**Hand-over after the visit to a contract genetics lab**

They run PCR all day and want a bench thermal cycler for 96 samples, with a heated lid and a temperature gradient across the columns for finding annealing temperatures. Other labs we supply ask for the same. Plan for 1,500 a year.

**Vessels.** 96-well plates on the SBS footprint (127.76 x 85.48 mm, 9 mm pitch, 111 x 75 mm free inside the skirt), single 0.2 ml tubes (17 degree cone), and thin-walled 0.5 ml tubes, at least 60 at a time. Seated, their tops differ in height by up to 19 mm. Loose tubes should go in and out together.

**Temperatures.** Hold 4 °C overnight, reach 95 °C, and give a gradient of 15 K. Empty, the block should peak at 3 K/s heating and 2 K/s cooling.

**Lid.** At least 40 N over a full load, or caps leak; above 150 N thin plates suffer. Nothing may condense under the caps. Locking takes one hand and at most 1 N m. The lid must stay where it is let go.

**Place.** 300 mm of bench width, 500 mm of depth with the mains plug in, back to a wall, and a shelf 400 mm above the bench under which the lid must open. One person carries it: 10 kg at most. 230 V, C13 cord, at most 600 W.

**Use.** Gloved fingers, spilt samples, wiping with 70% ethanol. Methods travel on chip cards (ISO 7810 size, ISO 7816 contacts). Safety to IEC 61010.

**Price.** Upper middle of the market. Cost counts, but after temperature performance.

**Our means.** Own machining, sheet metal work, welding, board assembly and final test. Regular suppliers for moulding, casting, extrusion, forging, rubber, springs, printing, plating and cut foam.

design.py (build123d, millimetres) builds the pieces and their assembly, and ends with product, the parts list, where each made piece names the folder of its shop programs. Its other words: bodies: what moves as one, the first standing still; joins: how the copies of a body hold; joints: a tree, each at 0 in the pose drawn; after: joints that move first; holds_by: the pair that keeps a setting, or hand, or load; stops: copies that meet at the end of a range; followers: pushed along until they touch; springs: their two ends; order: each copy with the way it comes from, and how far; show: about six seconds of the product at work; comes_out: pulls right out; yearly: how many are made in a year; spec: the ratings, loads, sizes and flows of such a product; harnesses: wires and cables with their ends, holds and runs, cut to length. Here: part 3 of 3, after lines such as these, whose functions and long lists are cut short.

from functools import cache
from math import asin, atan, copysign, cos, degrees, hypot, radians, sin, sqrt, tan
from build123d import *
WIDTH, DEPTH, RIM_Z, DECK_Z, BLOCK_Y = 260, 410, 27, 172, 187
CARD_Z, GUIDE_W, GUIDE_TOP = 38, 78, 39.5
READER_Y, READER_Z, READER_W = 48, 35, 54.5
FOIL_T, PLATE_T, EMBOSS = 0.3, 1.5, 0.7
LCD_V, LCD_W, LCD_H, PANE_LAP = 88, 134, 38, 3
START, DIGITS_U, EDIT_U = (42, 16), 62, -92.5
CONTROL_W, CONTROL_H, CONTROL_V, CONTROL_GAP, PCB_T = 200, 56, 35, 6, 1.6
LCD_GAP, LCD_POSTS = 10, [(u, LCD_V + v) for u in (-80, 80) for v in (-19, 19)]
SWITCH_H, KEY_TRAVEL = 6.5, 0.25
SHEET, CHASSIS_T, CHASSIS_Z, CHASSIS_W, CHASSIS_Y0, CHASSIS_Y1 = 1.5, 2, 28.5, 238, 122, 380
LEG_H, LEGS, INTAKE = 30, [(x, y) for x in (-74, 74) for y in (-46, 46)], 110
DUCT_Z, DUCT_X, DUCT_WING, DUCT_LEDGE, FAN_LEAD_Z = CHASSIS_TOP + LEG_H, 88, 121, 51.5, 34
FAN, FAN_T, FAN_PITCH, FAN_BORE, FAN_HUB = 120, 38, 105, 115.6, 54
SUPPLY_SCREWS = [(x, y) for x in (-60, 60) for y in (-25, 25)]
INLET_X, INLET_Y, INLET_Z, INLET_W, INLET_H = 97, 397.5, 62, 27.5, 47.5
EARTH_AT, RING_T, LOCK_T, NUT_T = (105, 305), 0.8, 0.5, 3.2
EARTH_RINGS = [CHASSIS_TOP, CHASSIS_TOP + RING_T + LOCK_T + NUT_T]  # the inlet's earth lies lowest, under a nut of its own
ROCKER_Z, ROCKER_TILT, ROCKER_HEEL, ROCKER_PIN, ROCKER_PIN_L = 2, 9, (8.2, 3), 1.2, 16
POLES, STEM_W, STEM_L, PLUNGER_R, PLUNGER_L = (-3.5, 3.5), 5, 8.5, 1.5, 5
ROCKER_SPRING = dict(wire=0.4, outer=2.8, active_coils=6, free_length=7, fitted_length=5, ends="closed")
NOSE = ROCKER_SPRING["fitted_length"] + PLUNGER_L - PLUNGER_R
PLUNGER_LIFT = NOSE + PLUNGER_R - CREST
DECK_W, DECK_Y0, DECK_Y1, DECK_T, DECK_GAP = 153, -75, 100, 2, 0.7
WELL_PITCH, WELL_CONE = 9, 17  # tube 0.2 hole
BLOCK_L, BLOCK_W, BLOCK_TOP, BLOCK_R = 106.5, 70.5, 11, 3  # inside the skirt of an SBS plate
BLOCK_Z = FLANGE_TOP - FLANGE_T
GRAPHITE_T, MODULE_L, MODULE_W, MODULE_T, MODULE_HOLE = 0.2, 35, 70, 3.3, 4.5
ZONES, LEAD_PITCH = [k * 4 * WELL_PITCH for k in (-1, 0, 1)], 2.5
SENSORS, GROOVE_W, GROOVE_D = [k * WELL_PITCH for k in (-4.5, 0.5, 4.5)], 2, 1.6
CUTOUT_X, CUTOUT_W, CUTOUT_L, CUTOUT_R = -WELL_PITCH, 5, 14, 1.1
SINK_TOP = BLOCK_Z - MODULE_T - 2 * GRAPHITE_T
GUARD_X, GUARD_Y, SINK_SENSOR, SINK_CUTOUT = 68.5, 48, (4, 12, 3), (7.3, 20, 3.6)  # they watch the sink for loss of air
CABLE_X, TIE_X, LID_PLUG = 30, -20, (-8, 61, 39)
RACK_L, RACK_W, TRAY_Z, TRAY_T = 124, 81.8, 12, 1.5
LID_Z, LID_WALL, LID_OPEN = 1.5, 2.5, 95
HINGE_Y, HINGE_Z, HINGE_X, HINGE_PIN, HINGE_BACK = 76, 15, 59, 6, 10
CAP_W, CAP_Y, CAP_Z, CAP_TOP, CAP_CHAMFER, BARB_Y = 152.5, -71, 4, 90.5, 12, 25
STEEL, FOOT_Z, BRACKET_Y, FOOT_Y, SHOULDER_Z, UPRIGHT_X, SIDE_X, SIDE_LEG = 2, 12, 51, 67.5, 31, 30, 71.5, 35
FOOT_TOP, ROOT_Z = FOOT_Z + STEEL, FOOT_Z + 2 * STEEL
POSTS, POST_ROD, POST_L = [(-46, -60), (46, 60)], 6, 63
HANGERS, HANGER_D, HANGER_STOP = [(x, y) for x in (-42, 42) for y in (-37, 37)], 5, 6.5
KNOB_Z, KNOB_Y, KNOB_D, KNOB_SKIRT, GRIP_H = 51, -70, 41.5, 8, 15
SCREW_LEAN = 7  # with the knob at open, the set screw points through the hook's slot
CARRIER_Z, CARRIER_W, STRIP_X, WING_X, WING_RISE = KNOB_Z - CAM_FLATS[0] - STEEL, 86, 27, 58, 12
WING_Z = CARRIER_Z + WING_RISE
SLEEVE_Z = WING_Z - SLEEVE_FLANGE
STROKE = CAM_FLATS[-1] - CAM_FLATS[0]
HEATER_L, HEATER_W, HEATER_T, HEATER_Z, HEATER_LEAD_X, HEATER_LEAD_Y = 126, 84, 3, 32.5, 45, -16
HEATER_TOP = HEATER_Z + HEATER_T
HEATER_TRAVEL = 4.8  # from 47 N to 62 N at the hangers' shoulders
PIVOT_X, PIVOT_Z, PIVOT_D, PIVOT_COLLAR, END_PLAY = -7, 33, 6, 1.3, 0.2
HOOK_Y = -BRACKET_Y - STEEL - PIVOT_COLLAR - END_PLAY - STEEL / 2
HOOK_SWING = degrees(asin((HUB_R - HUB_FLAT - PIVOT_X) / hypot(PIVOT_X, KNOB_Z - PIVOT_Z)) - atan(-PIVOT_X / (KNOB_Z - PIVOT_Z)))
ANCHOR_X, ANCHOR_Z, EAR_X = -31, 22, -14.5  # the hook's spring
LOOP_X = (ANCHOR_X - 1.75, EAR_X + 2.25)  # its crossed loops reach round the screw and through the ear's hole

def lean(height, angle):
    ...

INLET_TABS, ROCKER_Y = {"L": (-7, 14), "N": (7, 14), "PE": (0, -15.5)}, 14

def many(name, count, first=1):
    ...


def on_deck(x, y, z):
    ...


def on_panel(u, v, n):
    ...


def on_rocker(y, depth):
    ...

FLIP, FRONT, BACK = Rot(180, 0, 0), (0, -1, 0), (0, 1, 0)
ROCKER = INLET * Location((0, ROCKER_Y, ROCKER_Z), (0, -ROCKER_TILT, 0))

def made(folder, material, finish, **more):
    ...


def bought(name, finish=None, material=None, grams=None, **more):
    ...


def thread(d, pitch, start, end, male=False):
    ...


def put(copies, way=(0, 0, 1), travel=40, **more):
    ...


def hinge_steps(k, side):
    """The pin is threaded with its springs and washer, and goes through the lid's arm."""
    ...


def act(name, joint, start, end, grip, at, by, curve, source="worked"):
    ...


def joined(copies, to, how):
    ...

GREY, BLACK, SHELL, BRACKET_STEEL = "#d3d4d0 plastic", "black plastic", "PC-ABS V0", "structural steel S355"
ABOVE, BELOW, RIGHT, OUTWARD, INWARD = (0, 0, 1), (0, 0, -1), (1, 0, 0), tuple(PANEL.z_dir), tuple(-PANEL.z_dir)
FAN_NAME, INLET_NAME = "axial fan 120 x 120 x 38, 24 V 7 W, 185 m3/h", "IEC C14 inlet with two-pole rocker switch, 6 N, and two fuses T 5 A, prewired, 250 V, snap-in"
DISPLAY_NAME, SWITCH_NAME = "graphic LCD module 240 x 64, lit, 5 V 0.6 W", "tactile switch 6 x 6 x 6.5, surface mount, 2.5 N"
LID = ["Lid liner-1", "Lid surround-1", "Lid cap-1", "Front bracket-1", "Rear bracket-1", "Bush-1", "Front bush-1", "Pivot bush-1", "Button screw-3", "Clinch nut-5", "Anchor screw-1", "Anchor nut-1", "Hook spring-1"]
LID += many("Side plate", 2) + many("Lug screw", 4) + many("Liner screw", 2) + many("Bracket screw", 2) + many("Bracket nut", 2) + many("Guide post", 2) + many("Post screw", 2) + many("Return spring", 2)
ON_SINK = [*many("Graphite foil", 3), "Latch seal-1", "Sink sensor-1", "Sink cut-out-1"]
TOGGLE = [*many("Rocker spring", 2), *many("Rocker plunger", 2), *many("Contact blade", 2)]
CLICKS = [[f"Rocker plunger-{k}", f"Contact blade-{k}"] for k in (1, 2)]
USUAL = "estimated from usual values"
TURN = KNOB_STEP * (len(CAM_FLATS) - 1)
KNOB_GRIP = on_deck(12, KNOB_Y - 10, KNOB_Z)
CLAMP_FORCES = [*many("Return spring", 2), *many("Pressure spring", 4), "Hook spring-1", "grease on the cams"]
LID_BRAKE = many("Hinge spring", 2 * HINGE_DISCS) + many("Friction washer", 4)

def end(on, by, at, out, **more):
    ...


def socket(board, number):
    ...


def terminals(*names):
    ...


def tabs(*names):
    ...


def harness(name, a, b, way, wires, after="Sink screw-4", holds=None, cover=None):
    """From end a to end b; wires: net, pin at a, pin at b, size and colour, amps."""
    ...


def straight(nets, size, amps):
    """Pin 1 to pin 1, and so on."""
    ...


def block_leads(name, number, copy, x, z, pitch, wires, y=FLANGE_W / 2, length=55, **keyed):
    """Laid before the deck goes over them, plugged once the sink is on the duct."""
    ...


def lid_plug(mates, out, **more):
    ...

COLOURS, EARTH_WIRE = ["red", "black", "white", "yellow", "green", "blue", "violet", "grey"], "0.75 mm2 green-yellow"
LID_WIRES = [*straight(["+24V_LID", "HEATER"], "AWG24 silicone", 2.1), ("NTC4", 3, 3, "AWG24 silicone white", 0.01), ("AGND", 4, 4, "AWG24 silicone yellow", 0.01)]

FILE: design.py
SERVICE_LOOP = 320  # lets the housing be lifted clear, and a hand reach its plugs
MODULE_Z, SENSOR_Z = SINK_TOP + GRAPHITE_T + MODULE_T / 2, BLOCK_Z + GROOVE_D / 2
HARNESSES = [
    harness("Mains", tabs("L", "N"), terminals("L", "N"), [65, [97, 338, 72], [82, 345, 62]], [("L", "L", "L", "0.75 mm2 brown", 2.2), ("N", "N", "N", "0.75 mm2 blue", 2.2)], "Base screw-9"),
    harness("Earth", tabs("PE"), end("Earth stud-1", "ring M4", (*EARTH_AT, EARTH_RINGS[0]), BACK, row=ABOVE), [55], [("PE", "PE", 1, EARTH_WIRE)], "Base screw-9"),
    harness("Supply earth", terminals("PE"), end("Earth stud-1", "ring M4", (*EARTH_AT, EARTH_RINGS[1]), (-0.8, 0.6, 0), row=ABOVE), [55], [("PE", "PE", 1, EARTH_WIRE)], "Earth nut-1"),
    harness("24 V", socket("Power", 1), terminals("+V", "-V"), [100, [88, 312, 88], [100, 306, 68]], [("+24V", 1, "+V", "AWG12 silicone red", 18), ("GND", 2, "-V", "AWG12 silicone black", 18)]),
    *[block_leads(f"Module {k}", 1 + k, f"Peltier module-{k}", x, MODULE_Z, LEAD_PITCH, straight([f"A{k}", f"B{k}"], "AWG20 silicone", 5.4)) for k, x in enumerate(ZONES, 1)],
    *[block_leads(f"Sensor {k}", 4 + k, f"Block sensor-{k}", x, SENSOR_Z, 0.9, straight([f"NTC{k}", "AGND"], "AWG26 PTFE", 0.01)) for k, x in enumerate(SENSORS, 1)],
    block_leads("Cut-out", 8, "Block cut-out-1", CUTOUT_X, SENSOR_Z, 2, straight(["ENABLE", "BLOCK_SAFE"], "AWG26 PTFE", 0.02), keyed="red housing"),
    block_leads("Sink sensor", 13, "Sink sensor-1", GUARD_X, SINK_TOP + SINK_SENSOR[2] / 2, 1.5, straight(["NTC5", "AGND"], "AWG26 PTFE", 0.01), GUARD_Y, 45, keyed="blue housing"),
    block_leads("Sink cut-out", 14, "Sink cut-out-1", -GUARD_X, SINK_TOP + SINK_CUTOUT[2] / 2, 3, straight(["BLOCK_SAFE", "GND"], "AWG26 PTFE", 0.02), GUARD_Y, 45, keyed="red housing"),
    harness(
        "Fan", socket("Power", 10), end("Fan frame-1", "lead", (FAN / 2, BLOCK_Y, DUCT_Z + FAN_LEAD_Z), RIGHT, row=BACK, pitch=1.3),
        [125, [103, 245, 103], [104, 200, 96], [DUCT_X, BLOCK_Y, DUCT_Z + FAN_LEAD_Z]], straight(["+24V_FAN", "FAN"], "AWG24", 0.3)),
    harness(
        "Link", socket("Power", 11), socket("Control", 1), [65, [-103, 250, 88], "rear", 72, "front", SERVICE_LOOP, [-88, 105, 70], [-60, 85, 45], [-20, 95, 45], [-15, 110, 75], [-40, 90, 85]], straight(["+5V", "GND", "DOWN", "UP"], "AWG24", 0.2), cover="ties",
        holds={name: {"by": "tape", "on": "Duct-1", "at": [-DUCT_X - SHEET - 1.6, BLOCK_Y + y, 85], "along": FRONT} for name, y in (("rear", 25), ("front", -45))}),
    harness("Reader", socket("Control", 3), end("Card reader-1", "JST PH 4", (0, READER_Y + 18, READER_Z + 13), ABOVE, row=RIGHT), [SERVICE_LOOP, [50, 90, 80], [85, 100, 60], [75, 85, 35], [35, 100, 40], [10, 95, 70]], straight(["+5V", "GND", "SDA", "SCL"], "AWG26", 0.01), cover="ties"),
    harness(
        "Display", socket("Control", 2), end("Display-1", "JST PH 8", on_panel(0, LCD_V, -FOIL_T - LCD_GAP - PCB_T - 6), INWARD, row=(-1, 0, 0)), [60],
        straight(["+5V", "GND", "SCK", "MOSI", "CS", "RS", "LCD_RESET", "LIGHT"], "AWG26", 0.12), after="Board screw-9"),
    harness(
        "Lid feed", socket("Power", 9), lid_plug("Heater.a", (-1, 0, 0), after="Button screw-2", fitted_in_place=True), [34, "deck", 65, "hinge", 55, on_deck(-38, 69, 27)], LID_WIRES,
        holds={
            "deck": {"by": "Lid grommet-1", "at": on_deck(CABLE_X, HINGE_Y, -DECK_T / 2), "along": ABOVE},
            "hinge": {"tie": "Rear bracket-1", "at": on_deck(TIE_X, HINGE_Y, FOOT_TOP + 1.7), "along": (-1, 0, 0), "after": "Button screw-2"},
        }),
    harness(
        "Heater", lid_plug("Lid feed.b", RIGHT), end("Heater foil-1", "lead", on_deck(HEATER_LEAD_X, HEATER_LEAD_Y, HEATER_TOP + 2), BACK, row=RIGHT, pitch=1.5),
        [33, "bracket", 100, on_deck(34, 44, 80), on_deck(50, 30, 72), "carrier", 45], LID_WIRES, "Shaft clip-1", cover="sleeve",
        holds={
            "bracket": {"tie": "Rear bracket-1", "at": on_deck(UPRIGHT_X - 2, BRACKET_Y + STEEL + 1.7, KNOB_Z + 2), "along": ABOVE},
            "carrier": {"tie": "Carrier-1", "at": on_deck(WING_X - 5, 18, WING_Z + STEEL + 1.7), "along": FRONT},
        }),
]

product = {
    "name": "Gradient PCR thermal cycler, 96 wells",
    "yearly": 1500,
    "pieces": {
        "Housing": made("housing", SHELL, GREY),
        "Base": made("base", SHELL, GREY),
        "Card guide": made("card_guide", SHELL, GREY),
        "Panel plate": made("panel_plate", "aluminium 5052-H32", "aluminium"),
        "Keypad foil": made("keypad_foil", "PET", "#dbe1ea plastic", flexible=True),
        "Window": made("window", "PC", "clear"),
        "Control board": made("control_board", "FR4", "green"),
        "Power board": made("power_board", "FR4", "green"),
        "Chassis": made("chassis", "galvanised steel DX51D", "zinc steel"),
        "Duct": made("duct", "galvanised steel DX51D", "zinc steel"),
        "Heat sink": made("heat_sink", "aluminium 6063-T6", "aluminium"),
        "Block": made("block", "aluminium 6061-T6", "aluminium"),
        "Gasket": made("gasket", "foam", "#b5482f rubber"),  # all seals are soft closed-cell foam, of silicone near the block
        "Latch seal": made("latch_seal", "foam", "#b5482f rubber"),
        "Module seal": made("module_seal", "foam", "#b5482f rubber"),
        "Deck seal": made("deck_seal", "foam", "dark grey rubber"),
        "Wing seal": made("wing_seal", "foam", "dark grey rubber"),
        "Ledge seal": made("ledge_seal", "foam", "dark grey rubber"),
        "Deck": made("deck", "PPS-GF40", GREY),
        "Tray frame": made("tray_frame", "PC", "#cfc8ba plastic"),
        "Tube tray": made("tube_tray", "PC", "#e6dbb0 plastic"),
        "Hinge bracket": made("hinge_bracket", BRACKET_STEEL, "zinc steel"),
        "Hinge pin": made("hinge_pin", "stainless steel 303", "stainless steel"),
        "Lid liner": made("lid_liner", "PBT-GF30 V0", "#2b2c31 plastic"),
        "Lid surround": made("lid_surround", SHELL, GREY),
        "Lid cap": made("lid_cap", SHELL, GREY),
        "Front bracket": made("front_bracket", BRACKET_STEEL, "zinc steel"),
        "Rear bracket": made("rear_bracket", BRACKET_STEEL, "zinc steel"),
        "Side plate": made("side_plate", BRACKET_STEEL, "zinc steel"),
        "Guide sleeve": made("guide_sleeve", "acetal (POM)", "white plastic"),
        "Guide post": made("guide_post", "stainless steel 303", "stainless steel"),
        "Return spring": made("return_spring", "stainless steel 304", "stainless steel"),
        "Carrier": made("carrier", BRACKET_STEEL, "zinc steel"),
        "Heater plate": made("heater_plate", "aluminium 5052-H32", "black anodised aluminium"),
        "Pressure spring": made("pressure_spring", "stainless steel 304", "stainless steel"),
        "Hanger": made("hanger", "stainless steel 303", "stainless steel"),
        "Shaft": made("shaft", "stainless steel 303", "stainless steel"),
        "Cam": made("cam", "PA6-GF30", BLACK),
        "Knob": made("knob", SHELL, GREY),
        "Knob hub": made("knob_hub", "brass C360", "brass"),
        "Hook": made("hook", "stainless steel 304", "stainless steel"),
        "Pivot bush": made("pivot_bush", "brass C360", "brass"),
        "Hook spring": made("hook_spring", "stainless steel 304", "stainless steel"),
        "Supply": bought("enclosed power supply 230 V to 24 V, 450 W, 180 x 97 x 41", "aluminium", "aluminium", 900, threads=[thread(4, 0.7, (x, y, 0), (x, y, 5.5)) for x, y in SUPPLY_SCREWS]),
        "Inlet": bought(INLET_NAME, BLACK, "PA6", 30),
        "Rocker": bought(INLET_NAME, BLACK, "PA6", 2),
        "Rocker spring": bought(INLET_NAME, "stainless steel", "stainless steel 304", 0.06),
        "Rocker plunger": bought(INLET_NAME, "white plastic", "PA6", 0.04),
        "Contact blade": bought(INLET_NAME, "brass", "brass", 0.18),
        "Fan frame": bought(FAN_NAME, BLACK, "PBT-GF30", 180),
        "Fan rotor": bought(FAN_NAME, "dark grey plastic", "PBT-GF30", 124),
        "Peltier module": bought("Peltier module 35 x 70 x 3.3 with two holes, edge-sealed, 24 V 130 W, for cycling", "white", "alumina", 34),
        "Graphite foil": bought("self-adhesive graphite thermal pad 35 x 70 x 0.2 with two holes", "dark grey", "graphite", 0.8),
        "Block sensor": bought("NTC thermistor probe 10k, flat 1.8 x 1.5 x 40", "stainless steel", "stainless steel 304", 0.5),
        "Block cut-out": bought("thermal fuse 125 C, 2 A, flat 14 x 4.6 x 1.5", "white", "alumina", 0.5),
        "Sink sensor": bought("NTC thermistor probe 10k, flat 4 x 3 x 12", "aluminium", "aluminium", 0.5),
        "Sink cut-out": bought("bimetal thermostat, opens at 80 C, 5 A, flat 20 x 7.3 x 3.6", "stainless steel", "stainless steel 304", 2),
        "Heater foil": bought("self-adhesive polyimide heater 24 V 50 W with NTC 10k, thermal fuse 140 C and leads", "#b5702f plastic", "polyimide", 6),
        "Display": bought(DISPLAY_NAME, "black", "FR4", 70),
        "Display glass": bought(DISPLAY_NAME, "#6f9f78", "glass", 30),
        "Start switch": bought(SWITCH_NAME, BLACK, "PA6", 0.3),
        "Start plunger": bought(SWITCH_NAME, BLACK, "PA6", 0.05),
        "Card reader": bought("chip card reader ISO 7816, 5 V 0.05 W", BLACK, "PBT-GF30", 20),
        "Leg": bought("male-female hexagon standoff M4 x 30 + 8, 7 across flats, brass", "brass", "brass", 10.8, threads=[thread(4, 0.7, (0, 0, -1.05), (0, 0, -8), True), thread(4, 0.7, (0, 0, LEG_H), (0, 0, LEG_H - 8))]),
        "Bush": bought("flanged plain bush 6 x 8 x 4, flange 12, plastic", "dark grey plastic", "filled pa6 with solid lubricant", 0.22),
        "Front bush": bought("flanged plain bush 8 x 10 x 5.5, flange 15, plastic", "dark grey plastic", "filled pa6 with solid lubricant", 0.37),
        "Disc spring": bought("disc spring DIN 2093 A, 8 x 4.2 x 0.4, 210 N", "blackened steel", "spring steel 51CrV4", 0.11, flexible=True),
        "Spring stack": bought("stack of 12 disc springs DIN 2093 A, 8 x 4.2 x 0.4, three packs of four in series, 840 N", "blackened steel", "spring steel 51CrV4", 1.3),
        "Hinge spring": bought("disc spring DIN 2093 C, 12.5 x 6.2 x 0.35, 151 N", "blackened steel", "spring steel 51CrV4", 0.25, flexible=True),
        "Shim": bought("shim ring 6 x 12 x 1, steel, DIN 988", "steel", "steel", 0.67),
        "Fan grommet": bought("rubber grommet for a 12 mm hole, 12 x 8, 1.5 mm panel", "black rubber", "rubber", 0.9, flexible=True),
        "Lid grommet": bought("rubber grommet for an 8 mm hole, 8 x 3.2, 2 mm panel", "black rubber", "rubber", 0.5, flexible=True),
        "Lock washer": bought("toothed lock washer DIN 6798 A, M4", "zinc steel", "spring steel", 0.15),
        "Foot": bought("FOOT 24x4"), "Bumper": bought("FOOT 12x5"),
        "Case screw": bought("TAPPING 4.2x16"), "Base screw": bought("TAPPING 3.5x9.5"), "Fan screw": bought("TAPPING 4.8x9.5"),
        "Lug screw": bought("TAPPING 2.9x13"), "Liner screw": bought("TAPPING 2.9x9.5"),
        "Board screw": bought("ISO7045 M3x6"), "Bracket screw": bought("ISO7045 M3x8"), "Post screw": bought("ISO7045 M3x8"),
        "Chassis screw": bought("ISO7045 M4x6"), "Sink screw": bought("ISO7045 M4x10"), "Button screw": bought("ISO7380 M4x8"),
        "Clamp screw": bought("ISO4762 M4x25"), "Clamp washer": bought("ISO7089 M4"), "Deck screw": bought("ISO4762 M4x16"), "Sleeve screw": bought("ISO7045 M3x6"),
        "Hanger stud": bought("STUD M3x30"), "Hanger washer": bought("ISO7089 M3"), "Hanger nut": bought("ISO4032 M3"),
        "Hinge screw": bought("ISO7380 M4x16"), "Hinge nut": bought("ISO4032 M4"), "Friction washer": bought("NYLON M6"),
        "Stud": bought("STUD M3x8"), "Earth stud": bought("STUD M4x12"), "Clinch nut": bought("CLINCH M4"), "Bracket nut": bought("CLINCH M3"), "Insert": bought("INSERT M4x6"),
        "Control standoff": bought("STANDOFF M3x6"), "Display standoff": bought("STANDOFF M3x10"), "Power standoff": bought("STANDOFF M3x8"),
        "Panel washer": bought("ISO7089 M3"), "Panel nut": bought("ISO4032 M3"), "Earth nut": bought("ISO4032 M4"),
        "Anchor screw": bought("ISO7045 M3x10"), "Anchor nut": bought("ISO4032 M3"),
        "Cam clip": bought("DIN6799 6"), "Shaft clip": bought("DIN6799 5"), "Set screw": bought("ISO4026 M4x5"),
    },
    "bodies": {
        "frame": ["Base-1"],
        "lid": LID,
        "knob": ["Knob-1", "Knob hub-1", "Set screw-1", "Shaft-1", *many("Cam", 2), *many("Cam clip", 2), "Shaft clip-1"],
        "hook": ["Hook-1"],
        "carrier": ["Carrier-1", *many("Guide sleeve", 2), *many("Sleeve screw", 4)],
        "heater": ["Heater plate-1", "Heater foil-1", *many("Hanger", 4), *many("Hanger stud", 4), *many("Hanger washer", 4), *many("Hanger nut", 4), *many("Pressure spring", 4)],
        "tray": ["Tray frame-1", "Tube tray-1"],
        "rotor": ["Fan rotor-1"],
        "rocker": ["Rocker-1", *many("Rocker spring", 2)],
        **{f"toggle {k}": [f"Rocker plunger-{k}"] for k in (1, 2)},
        "plunger": ["Start plunger-1"],
    },
    "joins": [  # the threads of hinges, hangers, posts, hook and knob also get thread locker
        *joined(many("Foot", 4), "Base-1", "glue"), *joined(many("Bumper", 2), "Housing-1", "glue"),
        *joined(many("Stud", 4) + many("Control standoff", 5) + many("Display standoff", 4), "Panel plate-1", "press"),
        *joined(["Panel plate-1", "Window-1"], "Keypad foil-1", "glue"),
        ["Start switch-1", "Control board-1", "solder"],
        *joined(many("Clinch nut", 4) + ["Earth stud-1"], "Chassis-1", "press"), ["Inlet-1", "Chassis-1", "snap"],
        *joined(many("Power standoff", 4), "Duct-1", "press"),
        *joined(many("Block sensor", 3) + ["Block cut-out-1"], "Block-1", "glue"),
        *joined([*ON_SINK, "Module seal-1"], "Heat sink-1", "glue"), *joined([*many("Graphite foil", 3, 4), "Module seal-2"], "Block-1", "glue"),
        ["Deck seal-1", "Deck-1", "glue"], *joined(many("Wing seal", 4) + many("Ledge seal", 2), "Duct-1", "glue"),
        *joined(many("Insert", 10), "Deck-1", "press"),  # knurled, and set hot
        ["Tube tray-1", "Tray frame-1", "rests"],
        *joined(["Front bush-1", "Clinch nut-5", *many("Bracket nut", 2)], "Front bracket-1", "press"), ["Bush-1", "Rear bracket-1", "press"],
        *joined(many("Side plate", 2), "Front bracket-1", "weld"), *joined(many("Side plate", 2), "Rear bracket-1", "weld"),  # spot welds, in a jig
        *joined(many("Hanger stud", 4), "Heater plate-1", "press"),
        ["Heater foil-1", "Heater plate-1", "glue"], ["Lid cap-1", "Lid surround-1", "snap"], ["Knob hub-1", "Knob-1", "press"],
    ],
    "joints": [
        {"name": "lid", "type": "hinge", "on": "frame", "moves": "lid", "at": on_deck(0, HINGE_Y, HINGE_Z), "axis": [-1, 0, 0], "range": [0, LID_OPEN], "holds_by": ["Friction washer-3", "Rear bracket-1"]},
        {"name": "knob", "type": "hinge", "on": "lid", "moves": "knob", "at": on_deck(0, 0, KNOB_Z), "axis": [0, 1, 0], "range": [0, TURN], "holds_by": ["Cam-1", "Carrier-1"]},
        {"name": "hook", "type": "hinge", "on": "lid", "moves": "hook", "at": on_deck(PIVOT_X, HOOK_Y, PIVOT_Z), "axis": [0, -1, 0], "range": [0, HOOK_SWING + 0.5]},
        {"name": "carrier", "type": "slide", "on": "lid", "moves": "carrier", "at": on_deck(0, 0, CARRIER_Z), "axis": [0, 0, -1], "range": [0, STROKE + 0.2]},
        {"name": "heater", "type": "slide", "on": "carrier", "moves": "heater", "at": on_deck(0, 0, HEATER_Z), "axis": [0, 0, 1], "range": [0, HEATER_TRAVEL]},
        {"name": "tray", "type": "slide", "on": "frame", "moves": "tray", "at": on_deck(0, 0, 0), "axis": [0, 0, 1], "range": [0, 30], "comes_out": True, "holds_by": "hand", "after": {"lid": LID_OPEN}},  # it only stands on the deck, round the block
        {"name": "fan", "type": "hinge", "on": "frame", "moves": "rotor", "at": [0, BLOCK_Y, DUCT_Z], "axis": [0, 0, 1]},
        {"name": "mains switch", "type": "hinge", "on": "frame", "moves": "rocker", "at": [INLET_X, INLET_Y + ROCKER_Z, INLET_Z + ROCKER_Y], "axis": [0, 0, 1], "range": [0, 2 * ROCKER_TILT], "holds_by": CLICKS[0]},
        *[{"name": f"toggle {k}", "type": "slide", "on": "rocker", "moves": f"toggle {k}", "at": on_rocker(y, NOSE), "axis": list(ROCKER.z_axis.direction), "range": [0, PLUNGER_LIFT + 0.1]} for k, y in enumerate(POLES, 1)],
        {"name": "start switch", "type": "slide", "on": "frame", "moves": "plunger", "at": on_panel(*START, 0), "axis": list(INWARD), "range": [0, KEY_TRAVEL]},  # the other 22 keys work alike, as parts of the board
    ],
    "stops": [
        {"joint": "lid", "at": 0, "between": ["Lid liner-1", "Deck-1"]},
        {"joint": "lid", "at": LID_OPEN, "between": ["Lid cap-1", "Bumper-1"]},
        {"joint": "knob", "at": 0, "between": ["Knob-1", "Front bracket-1"]},
        {"joint": "knob", "at": TURN, "between": ["Knob-1", "Front bracket-1"]},
        {"joint": "heater", "at": 0, "between": ["Hanger washer-1", "Carrier-1"]},
        {"joint": "heater", "at": HEATER_TRAVEL, "between": ["Hanger-1", "Carrier-1"]},
        {"joint": "tray", "at": 0, "between": ["Tray frame-1", "Deck-1"]},
        *[{"joint": "mains switch", "at": at, "between": ["Rocker-1", "Inlet-1"]} for at in (0, 2 * ROCKER_TILT)],
    ],
    "followers": [
        {"joint": "hook", "between": ["Hook-1", "Knob hub-1"], "toward": -1},
        {"joint": "carrier", "between": ["Carrier-1", "Cam-1"], "toward": -1},
        {"joint": "heater", "between": ["Heater plate-1", "Tray frame-1"], "toward": -1},  # in use it lands on caps or a plate; the empty frame is as high as the tallest plates
        *[{"joint": f"toggle {k}", "between": pair, "toward": -1} for k, pair in enumerate(CLICKS, 1)],
    ],

    "springs": [
        *[{"copy": f"Return spring-{k}", "from": ["lid", on_deck(x, y, FOOT_TOP)], "to": ["carrier", on_deck(x, y, SLEEVE_Z)]} for k, (x, y) in enumerate(POSTS, 1)],
        *[{"copy": f"Pressure spring-{k}", "from": ["heater", on_deck(x, y, HEATER_TOP)], "to": ["carrier", on_deck(x, y, WING_Z)]} for k, (x, y) in enumerate(HANGERS, 1)],
        {"copy": "Hook spring-1", "from": ["lid", on_deck(LOOP_X[0], HOOK_Y, ANCHOR_Z)], "to": ["hook", on_deck(LOOP_X[1], HOOK_Y, ANCHOR_Z)]},
        *[{"copy": f"Rocker spring-{k}", "from": ["rocker", on_rocker(y, 0)], "to": [f"toggle {k}", on_rocker(y, ROCKER_SPRING["fitted_length"])]} for k, y in enumerate(POLES, 1)],
    ],
    "harnesses": HARNESSES,
    "order": [
        put("Base-1"), put(many("Foot", 4), BELOW),
        {"group": "chassis", "steps": [
            put("Chassis-1"), put(many("Clinch nut", 4), BELOW), put("Earth stud-1", BELOW), put("Supply-1"), put(many("Chassis screw", 4), BELOW),
            put(["Inlet-1", "Rocker-1", *TOGGLE], BACK, 45), put(many("Leg", 4))]},
        put("@chassis", travel=140), put("Card guide-1"), put("Card reader-1"), put(many("Base screw", 9), travel=70),
        *[put(f"{name}-{k}", travel=70) for k in (1, 2) for name in ("Lock washer", "Earth nut")],
        {"group": "duct", "steps": [
            put("Duct-1"), put(many("Power standoff", 4), FRONT, 15), put("Fan grommet-1", (1, 0, 0)), put(["Fan frame-1", "Fan rotor-1"], travel=110), put(many("Fan screw", 4), BELOW),
            put("Power board-1", BACK), put(many("Board screw", 4, 10), BACK)]},
        put("@duct", travel=110), put(many("Chassis screw", 4, 5), travel=110),
        {"group": "thermal unit", "steps": [
            put("Heat sink-1"), put(ON_SINK), put("Module seal-1"), put(many("Peltier module", 3)),
            {"group": "block", "steps": [put("Block-1"), put(many("Block sensor", 3) + ["Block cut-out-1"], BELOW), put(many("Graphite foil", 3, 4), BELOW), put("Module seal-2", BELOW)]}, put("@block"),
            put(many("Clamp washer", 6), BELOW, 50), put(many("Spring stack", 6), BELOW, 50), put(many("Clamp screw", 6), BELOW, 70), put("Gasket-1"),
            {"group": "deck", "steps": [put("Deck-1"), put(many("Insert", 8), BELOW), put(many("Insert", 2, 9)), put("Lid grommet-1"), put("Deck seal-1")]}, put("@deck"),
            put(many("Disc spring", 8), BELOW, 50), put(many("Deck screw", 8), BELOW, 65)]},
        put("@thermal unit", travel=70), put(many("Sink screw", 2), FRONT, 20), put(many("Sink screw", 2, 3), BACK, 20),
        put(["Wing seal-1", "Wing seal-3"], FRONT, 20), put(["Wing seal-2", "Wing seal-4"], BACK, 20), put(many("Ledge seal", 2), travel=60),
        {"group": "housing", "steps": [
            put("Housing-1"),
            {"group": "panel", "steps": [
                put("Panel plate-1"), put(many("Stud", 4) + many("Control standoff", 5) + many("Display standoff", 4), OUTWARD), put("Keypad foil-1", OUTWARD), put("Window-1", INWARD),
                {"group": "control", "steps": [put("Control board-1"), put(["Start switch-1", "Start plunger-1"], OUTWARD)]}, put("@control", INWARD),
                put(["Display-1", "Display glass-1"], INWARD), put(many("Board screw", 9), INWARD)]},
            put("@panel", OUTWARD), put(many("Panel washer", 4), INWARD, 15), put(many("Panel nut", 4), INWARD, 15), put(many("Bumper", 2))]},
        put("@housing", travel=170), put(many("Case screw", 4), BELOW, 170),
        put("Tray frame-1"), put("Tube tray-1"),
        {"group": "lid", "steps": [
            put("Lid liner-1"),
            {"group": "lid frame", "steps": [
                put("Front bracket-1"), put("Side plate-1", (-1, 0, 0)), put("Side plate-2", RIGHT), put("Rear bracket-1", BACK),
                put("Clinch nut-5", BACK), put(many("Bracket nut", 2)), put("Anchor screw-1", FRONT), put("Anchor nut-1", BACK), put("Front bush-1", FRONT), put("Bush-1", BACK),
                {"group": "hook", "steps": [put("Pivot bush-1"), put("Hook-1", FRONT)]}, put("@hook", BELOW, 55), put("Button screw-3", FRONT), put("Hook spring-1", travel=50),
                put(many("Guide post", 2)), put(many("Post screw", 2), BELOW), *hinge_steps(1, -1), *hinge_steps(2, 1)]},
            put("@lid frame", travel=50), put(many("Bracket screw", 2), BELOW), put(many("Liner screw", 2), travel=60),
            put("Lid surround-1", travel=80), put(many("Lug screw", 4), travel=70), put(many("Return spring", 2), travel=70),
            {"group": "carrier", "steps": [
                put("Heater plate-1"), put(many("Hanger stud", 4), BELOW), put("Heater foil-1"), put(many("Hanger", 4)), put(many("Pressure spring", 4)),
                {"group": "sleeved carrier", "steps": [put("Carrier-1"), put(many("Guide sleeve", 2), BELOW), put(many("Sleeve screw", 4), BELOW)]}, put("@sleeved carrier"),
                put(many("Hanger washer", 4)), put(many("Hanger nut", 4))]},
            put("@carrier", travel=50), put(many("Cam", 2)), put("Shaft-1", FRONT, 140), put([*many("Cam clip", 2), "Shaft clip-1"], travel=15)]},
        put("@lid"), put(many("Button screw", 2), travel=60), put("Lid cap-1", travel=80),
        {"group": "knob", "steps": [put("Knob-1"), put("Knob hub-1", BACK), put("Set screw-1", (-lean(1, SCREW_LEAN), 0, -1))]}, put("@knob", FRONT),  # its screw is tightened last, through the open lid's hook slot
    ],
    "show": [
        {"move": {"lid": LID_OPEN}, "seconds": 1.3}, {"move": {"tray": 30}, "seconds": 0.6}, {"move": {"tray": 0}, "seconds": 0.6}, {"move": {"lid": 0}, "seconds": 1.2},
        {"move": {"knob": TURN}, "seconds": 1.3}, {"move": {"start switch": KEY_TRAVEL}, "seconds": 0.2}, {"move": {"start switch": 0}, "seconds": 0.2},
        {"move": {"fan": 1080}, "light": True, "seconds": 1.2, "steady": True},
    ],
    "spec": {
        "size": [WIDTH, DEPTH, DECK_Z + CAP_TOP], "volts": 230, "watts": 500,
        "hot": {"Heater foil-1": 105, "Block-1": 99}, "meets": ["water", "ethanol"], "range_c": [4, 99],
        "mates": [["Block-1", "tube 0.2 hole"], ["Block-1", "pitch 9"], ["Tray frame-1", "SBS plate"], ["Tube tray-1", "pitch 9"]],
        "work": [{"drive": "knob", "by": "hand", "out": "carrier", "travel": STROKE, "newtons": 77}],
        "loads": [{"joint": "knob", "newton_metres": 2.5}],
        "acts": [
            act("switch on", "mains switch", 0, 2 * ROCKER_TILT, "Rocker-1", (INLET_X - 7, INLET_Y + 5, INLET_Z + ROCKER_Y), [*many("Rocker spring", 2), *CLICKS, "grease on the blades"], [[0, 5.8], [4, 5.1], [7, 4.5], [ROCKER_TILT, 1.6], [11, -1.2], [2 * ROCKER_TILT, -2.6]]),
            act("open the lid", "lid", 0, LID_OPEN, "Knob-1", KNOB_GRIP, LID_BRAKE, [[0, 13.5], [30, 12], [60, 9.5], [LID_OPEN, 6.1]]),
            act("lift the tray out", "tray", 0, 30, "Tray frame-1", on_deck(0, -RACK_W / 2, TRAY_Z), [], [[0, 0.3], [30, 0.3]]),
            {"act": "tube from hole", "mate": "tube 0.2", "from": 0, "to": 10, "grip": "Block-1", "at": on_deck(WELL_PITCH / 2, WELL_PITCH / 2, BLOCK_TOP), "hold": "Base-1", "by": ["the tube's cone, wedged by the lid"], "curve": [[0, 0], [0.1, 2], [0.5, 0.01], [10, 0.01]], "source": USUAL},
            act("set the tray down", "tray", 30, 0, "Tray frame-1", on_deck(0, -RACK_W / 2, TRAY_Z), [], [[30, -0.3], [0, -0.3]]),
            act("shut the lid", "lid", LID_OPEN, 0, "Knob-1", KNOB_GRIP, LID_BRAKE, [[LID_OPEN, 10.3], [60, 6.9], [30, 4.4], [0, 2.9]]),
            act("lock the lid and lower its heater onto a plate", "knob", 0, TURN, "Knob-1", KNOB_GRIP, CLAMP_FORCES, [[0, 75], [30, 60], [59, 20], [61, 150], [119, 25], [121, 285], [150, 150], [153, 630], [159, 650], [170, 335], [TURN, 50]]),
            {"act": "push the card in", "mate": "chip card", "from": 0, "to": 60, "grip": "Card guide-1", "at": [0, 0, CARD_Z], "hold": "Base-1", "by": ["the bought reader's contacts"], "curve": [[0, 0], [45, 0.3], [52, 5], [60, 4]], "source": USUAL},
            act("key press", "start switch", 0, KEY_TRAVEL, "Start plunger-1", on_panel(*START, SWITCH_H - CONTROL_GAP - FOIL_T), ["the bought switch's dome", "the embossed foil"], [[0, 0], [0.15, 3], [0.2, 1.8], [KEY_TRAVEL, 3]], USUAL),
            act("unlock the lid", "knob", TURN, 0, "Knob-1", KNOB_GRIP, CLAMP_FORCES, [[TURN, 385], [170, 75], [160, -170], [150, -30], [121, -100], [119, 50], [100, 0], [61, -50], [59, 35], [35, 0], [0, -25]]),
        ],
    },
}
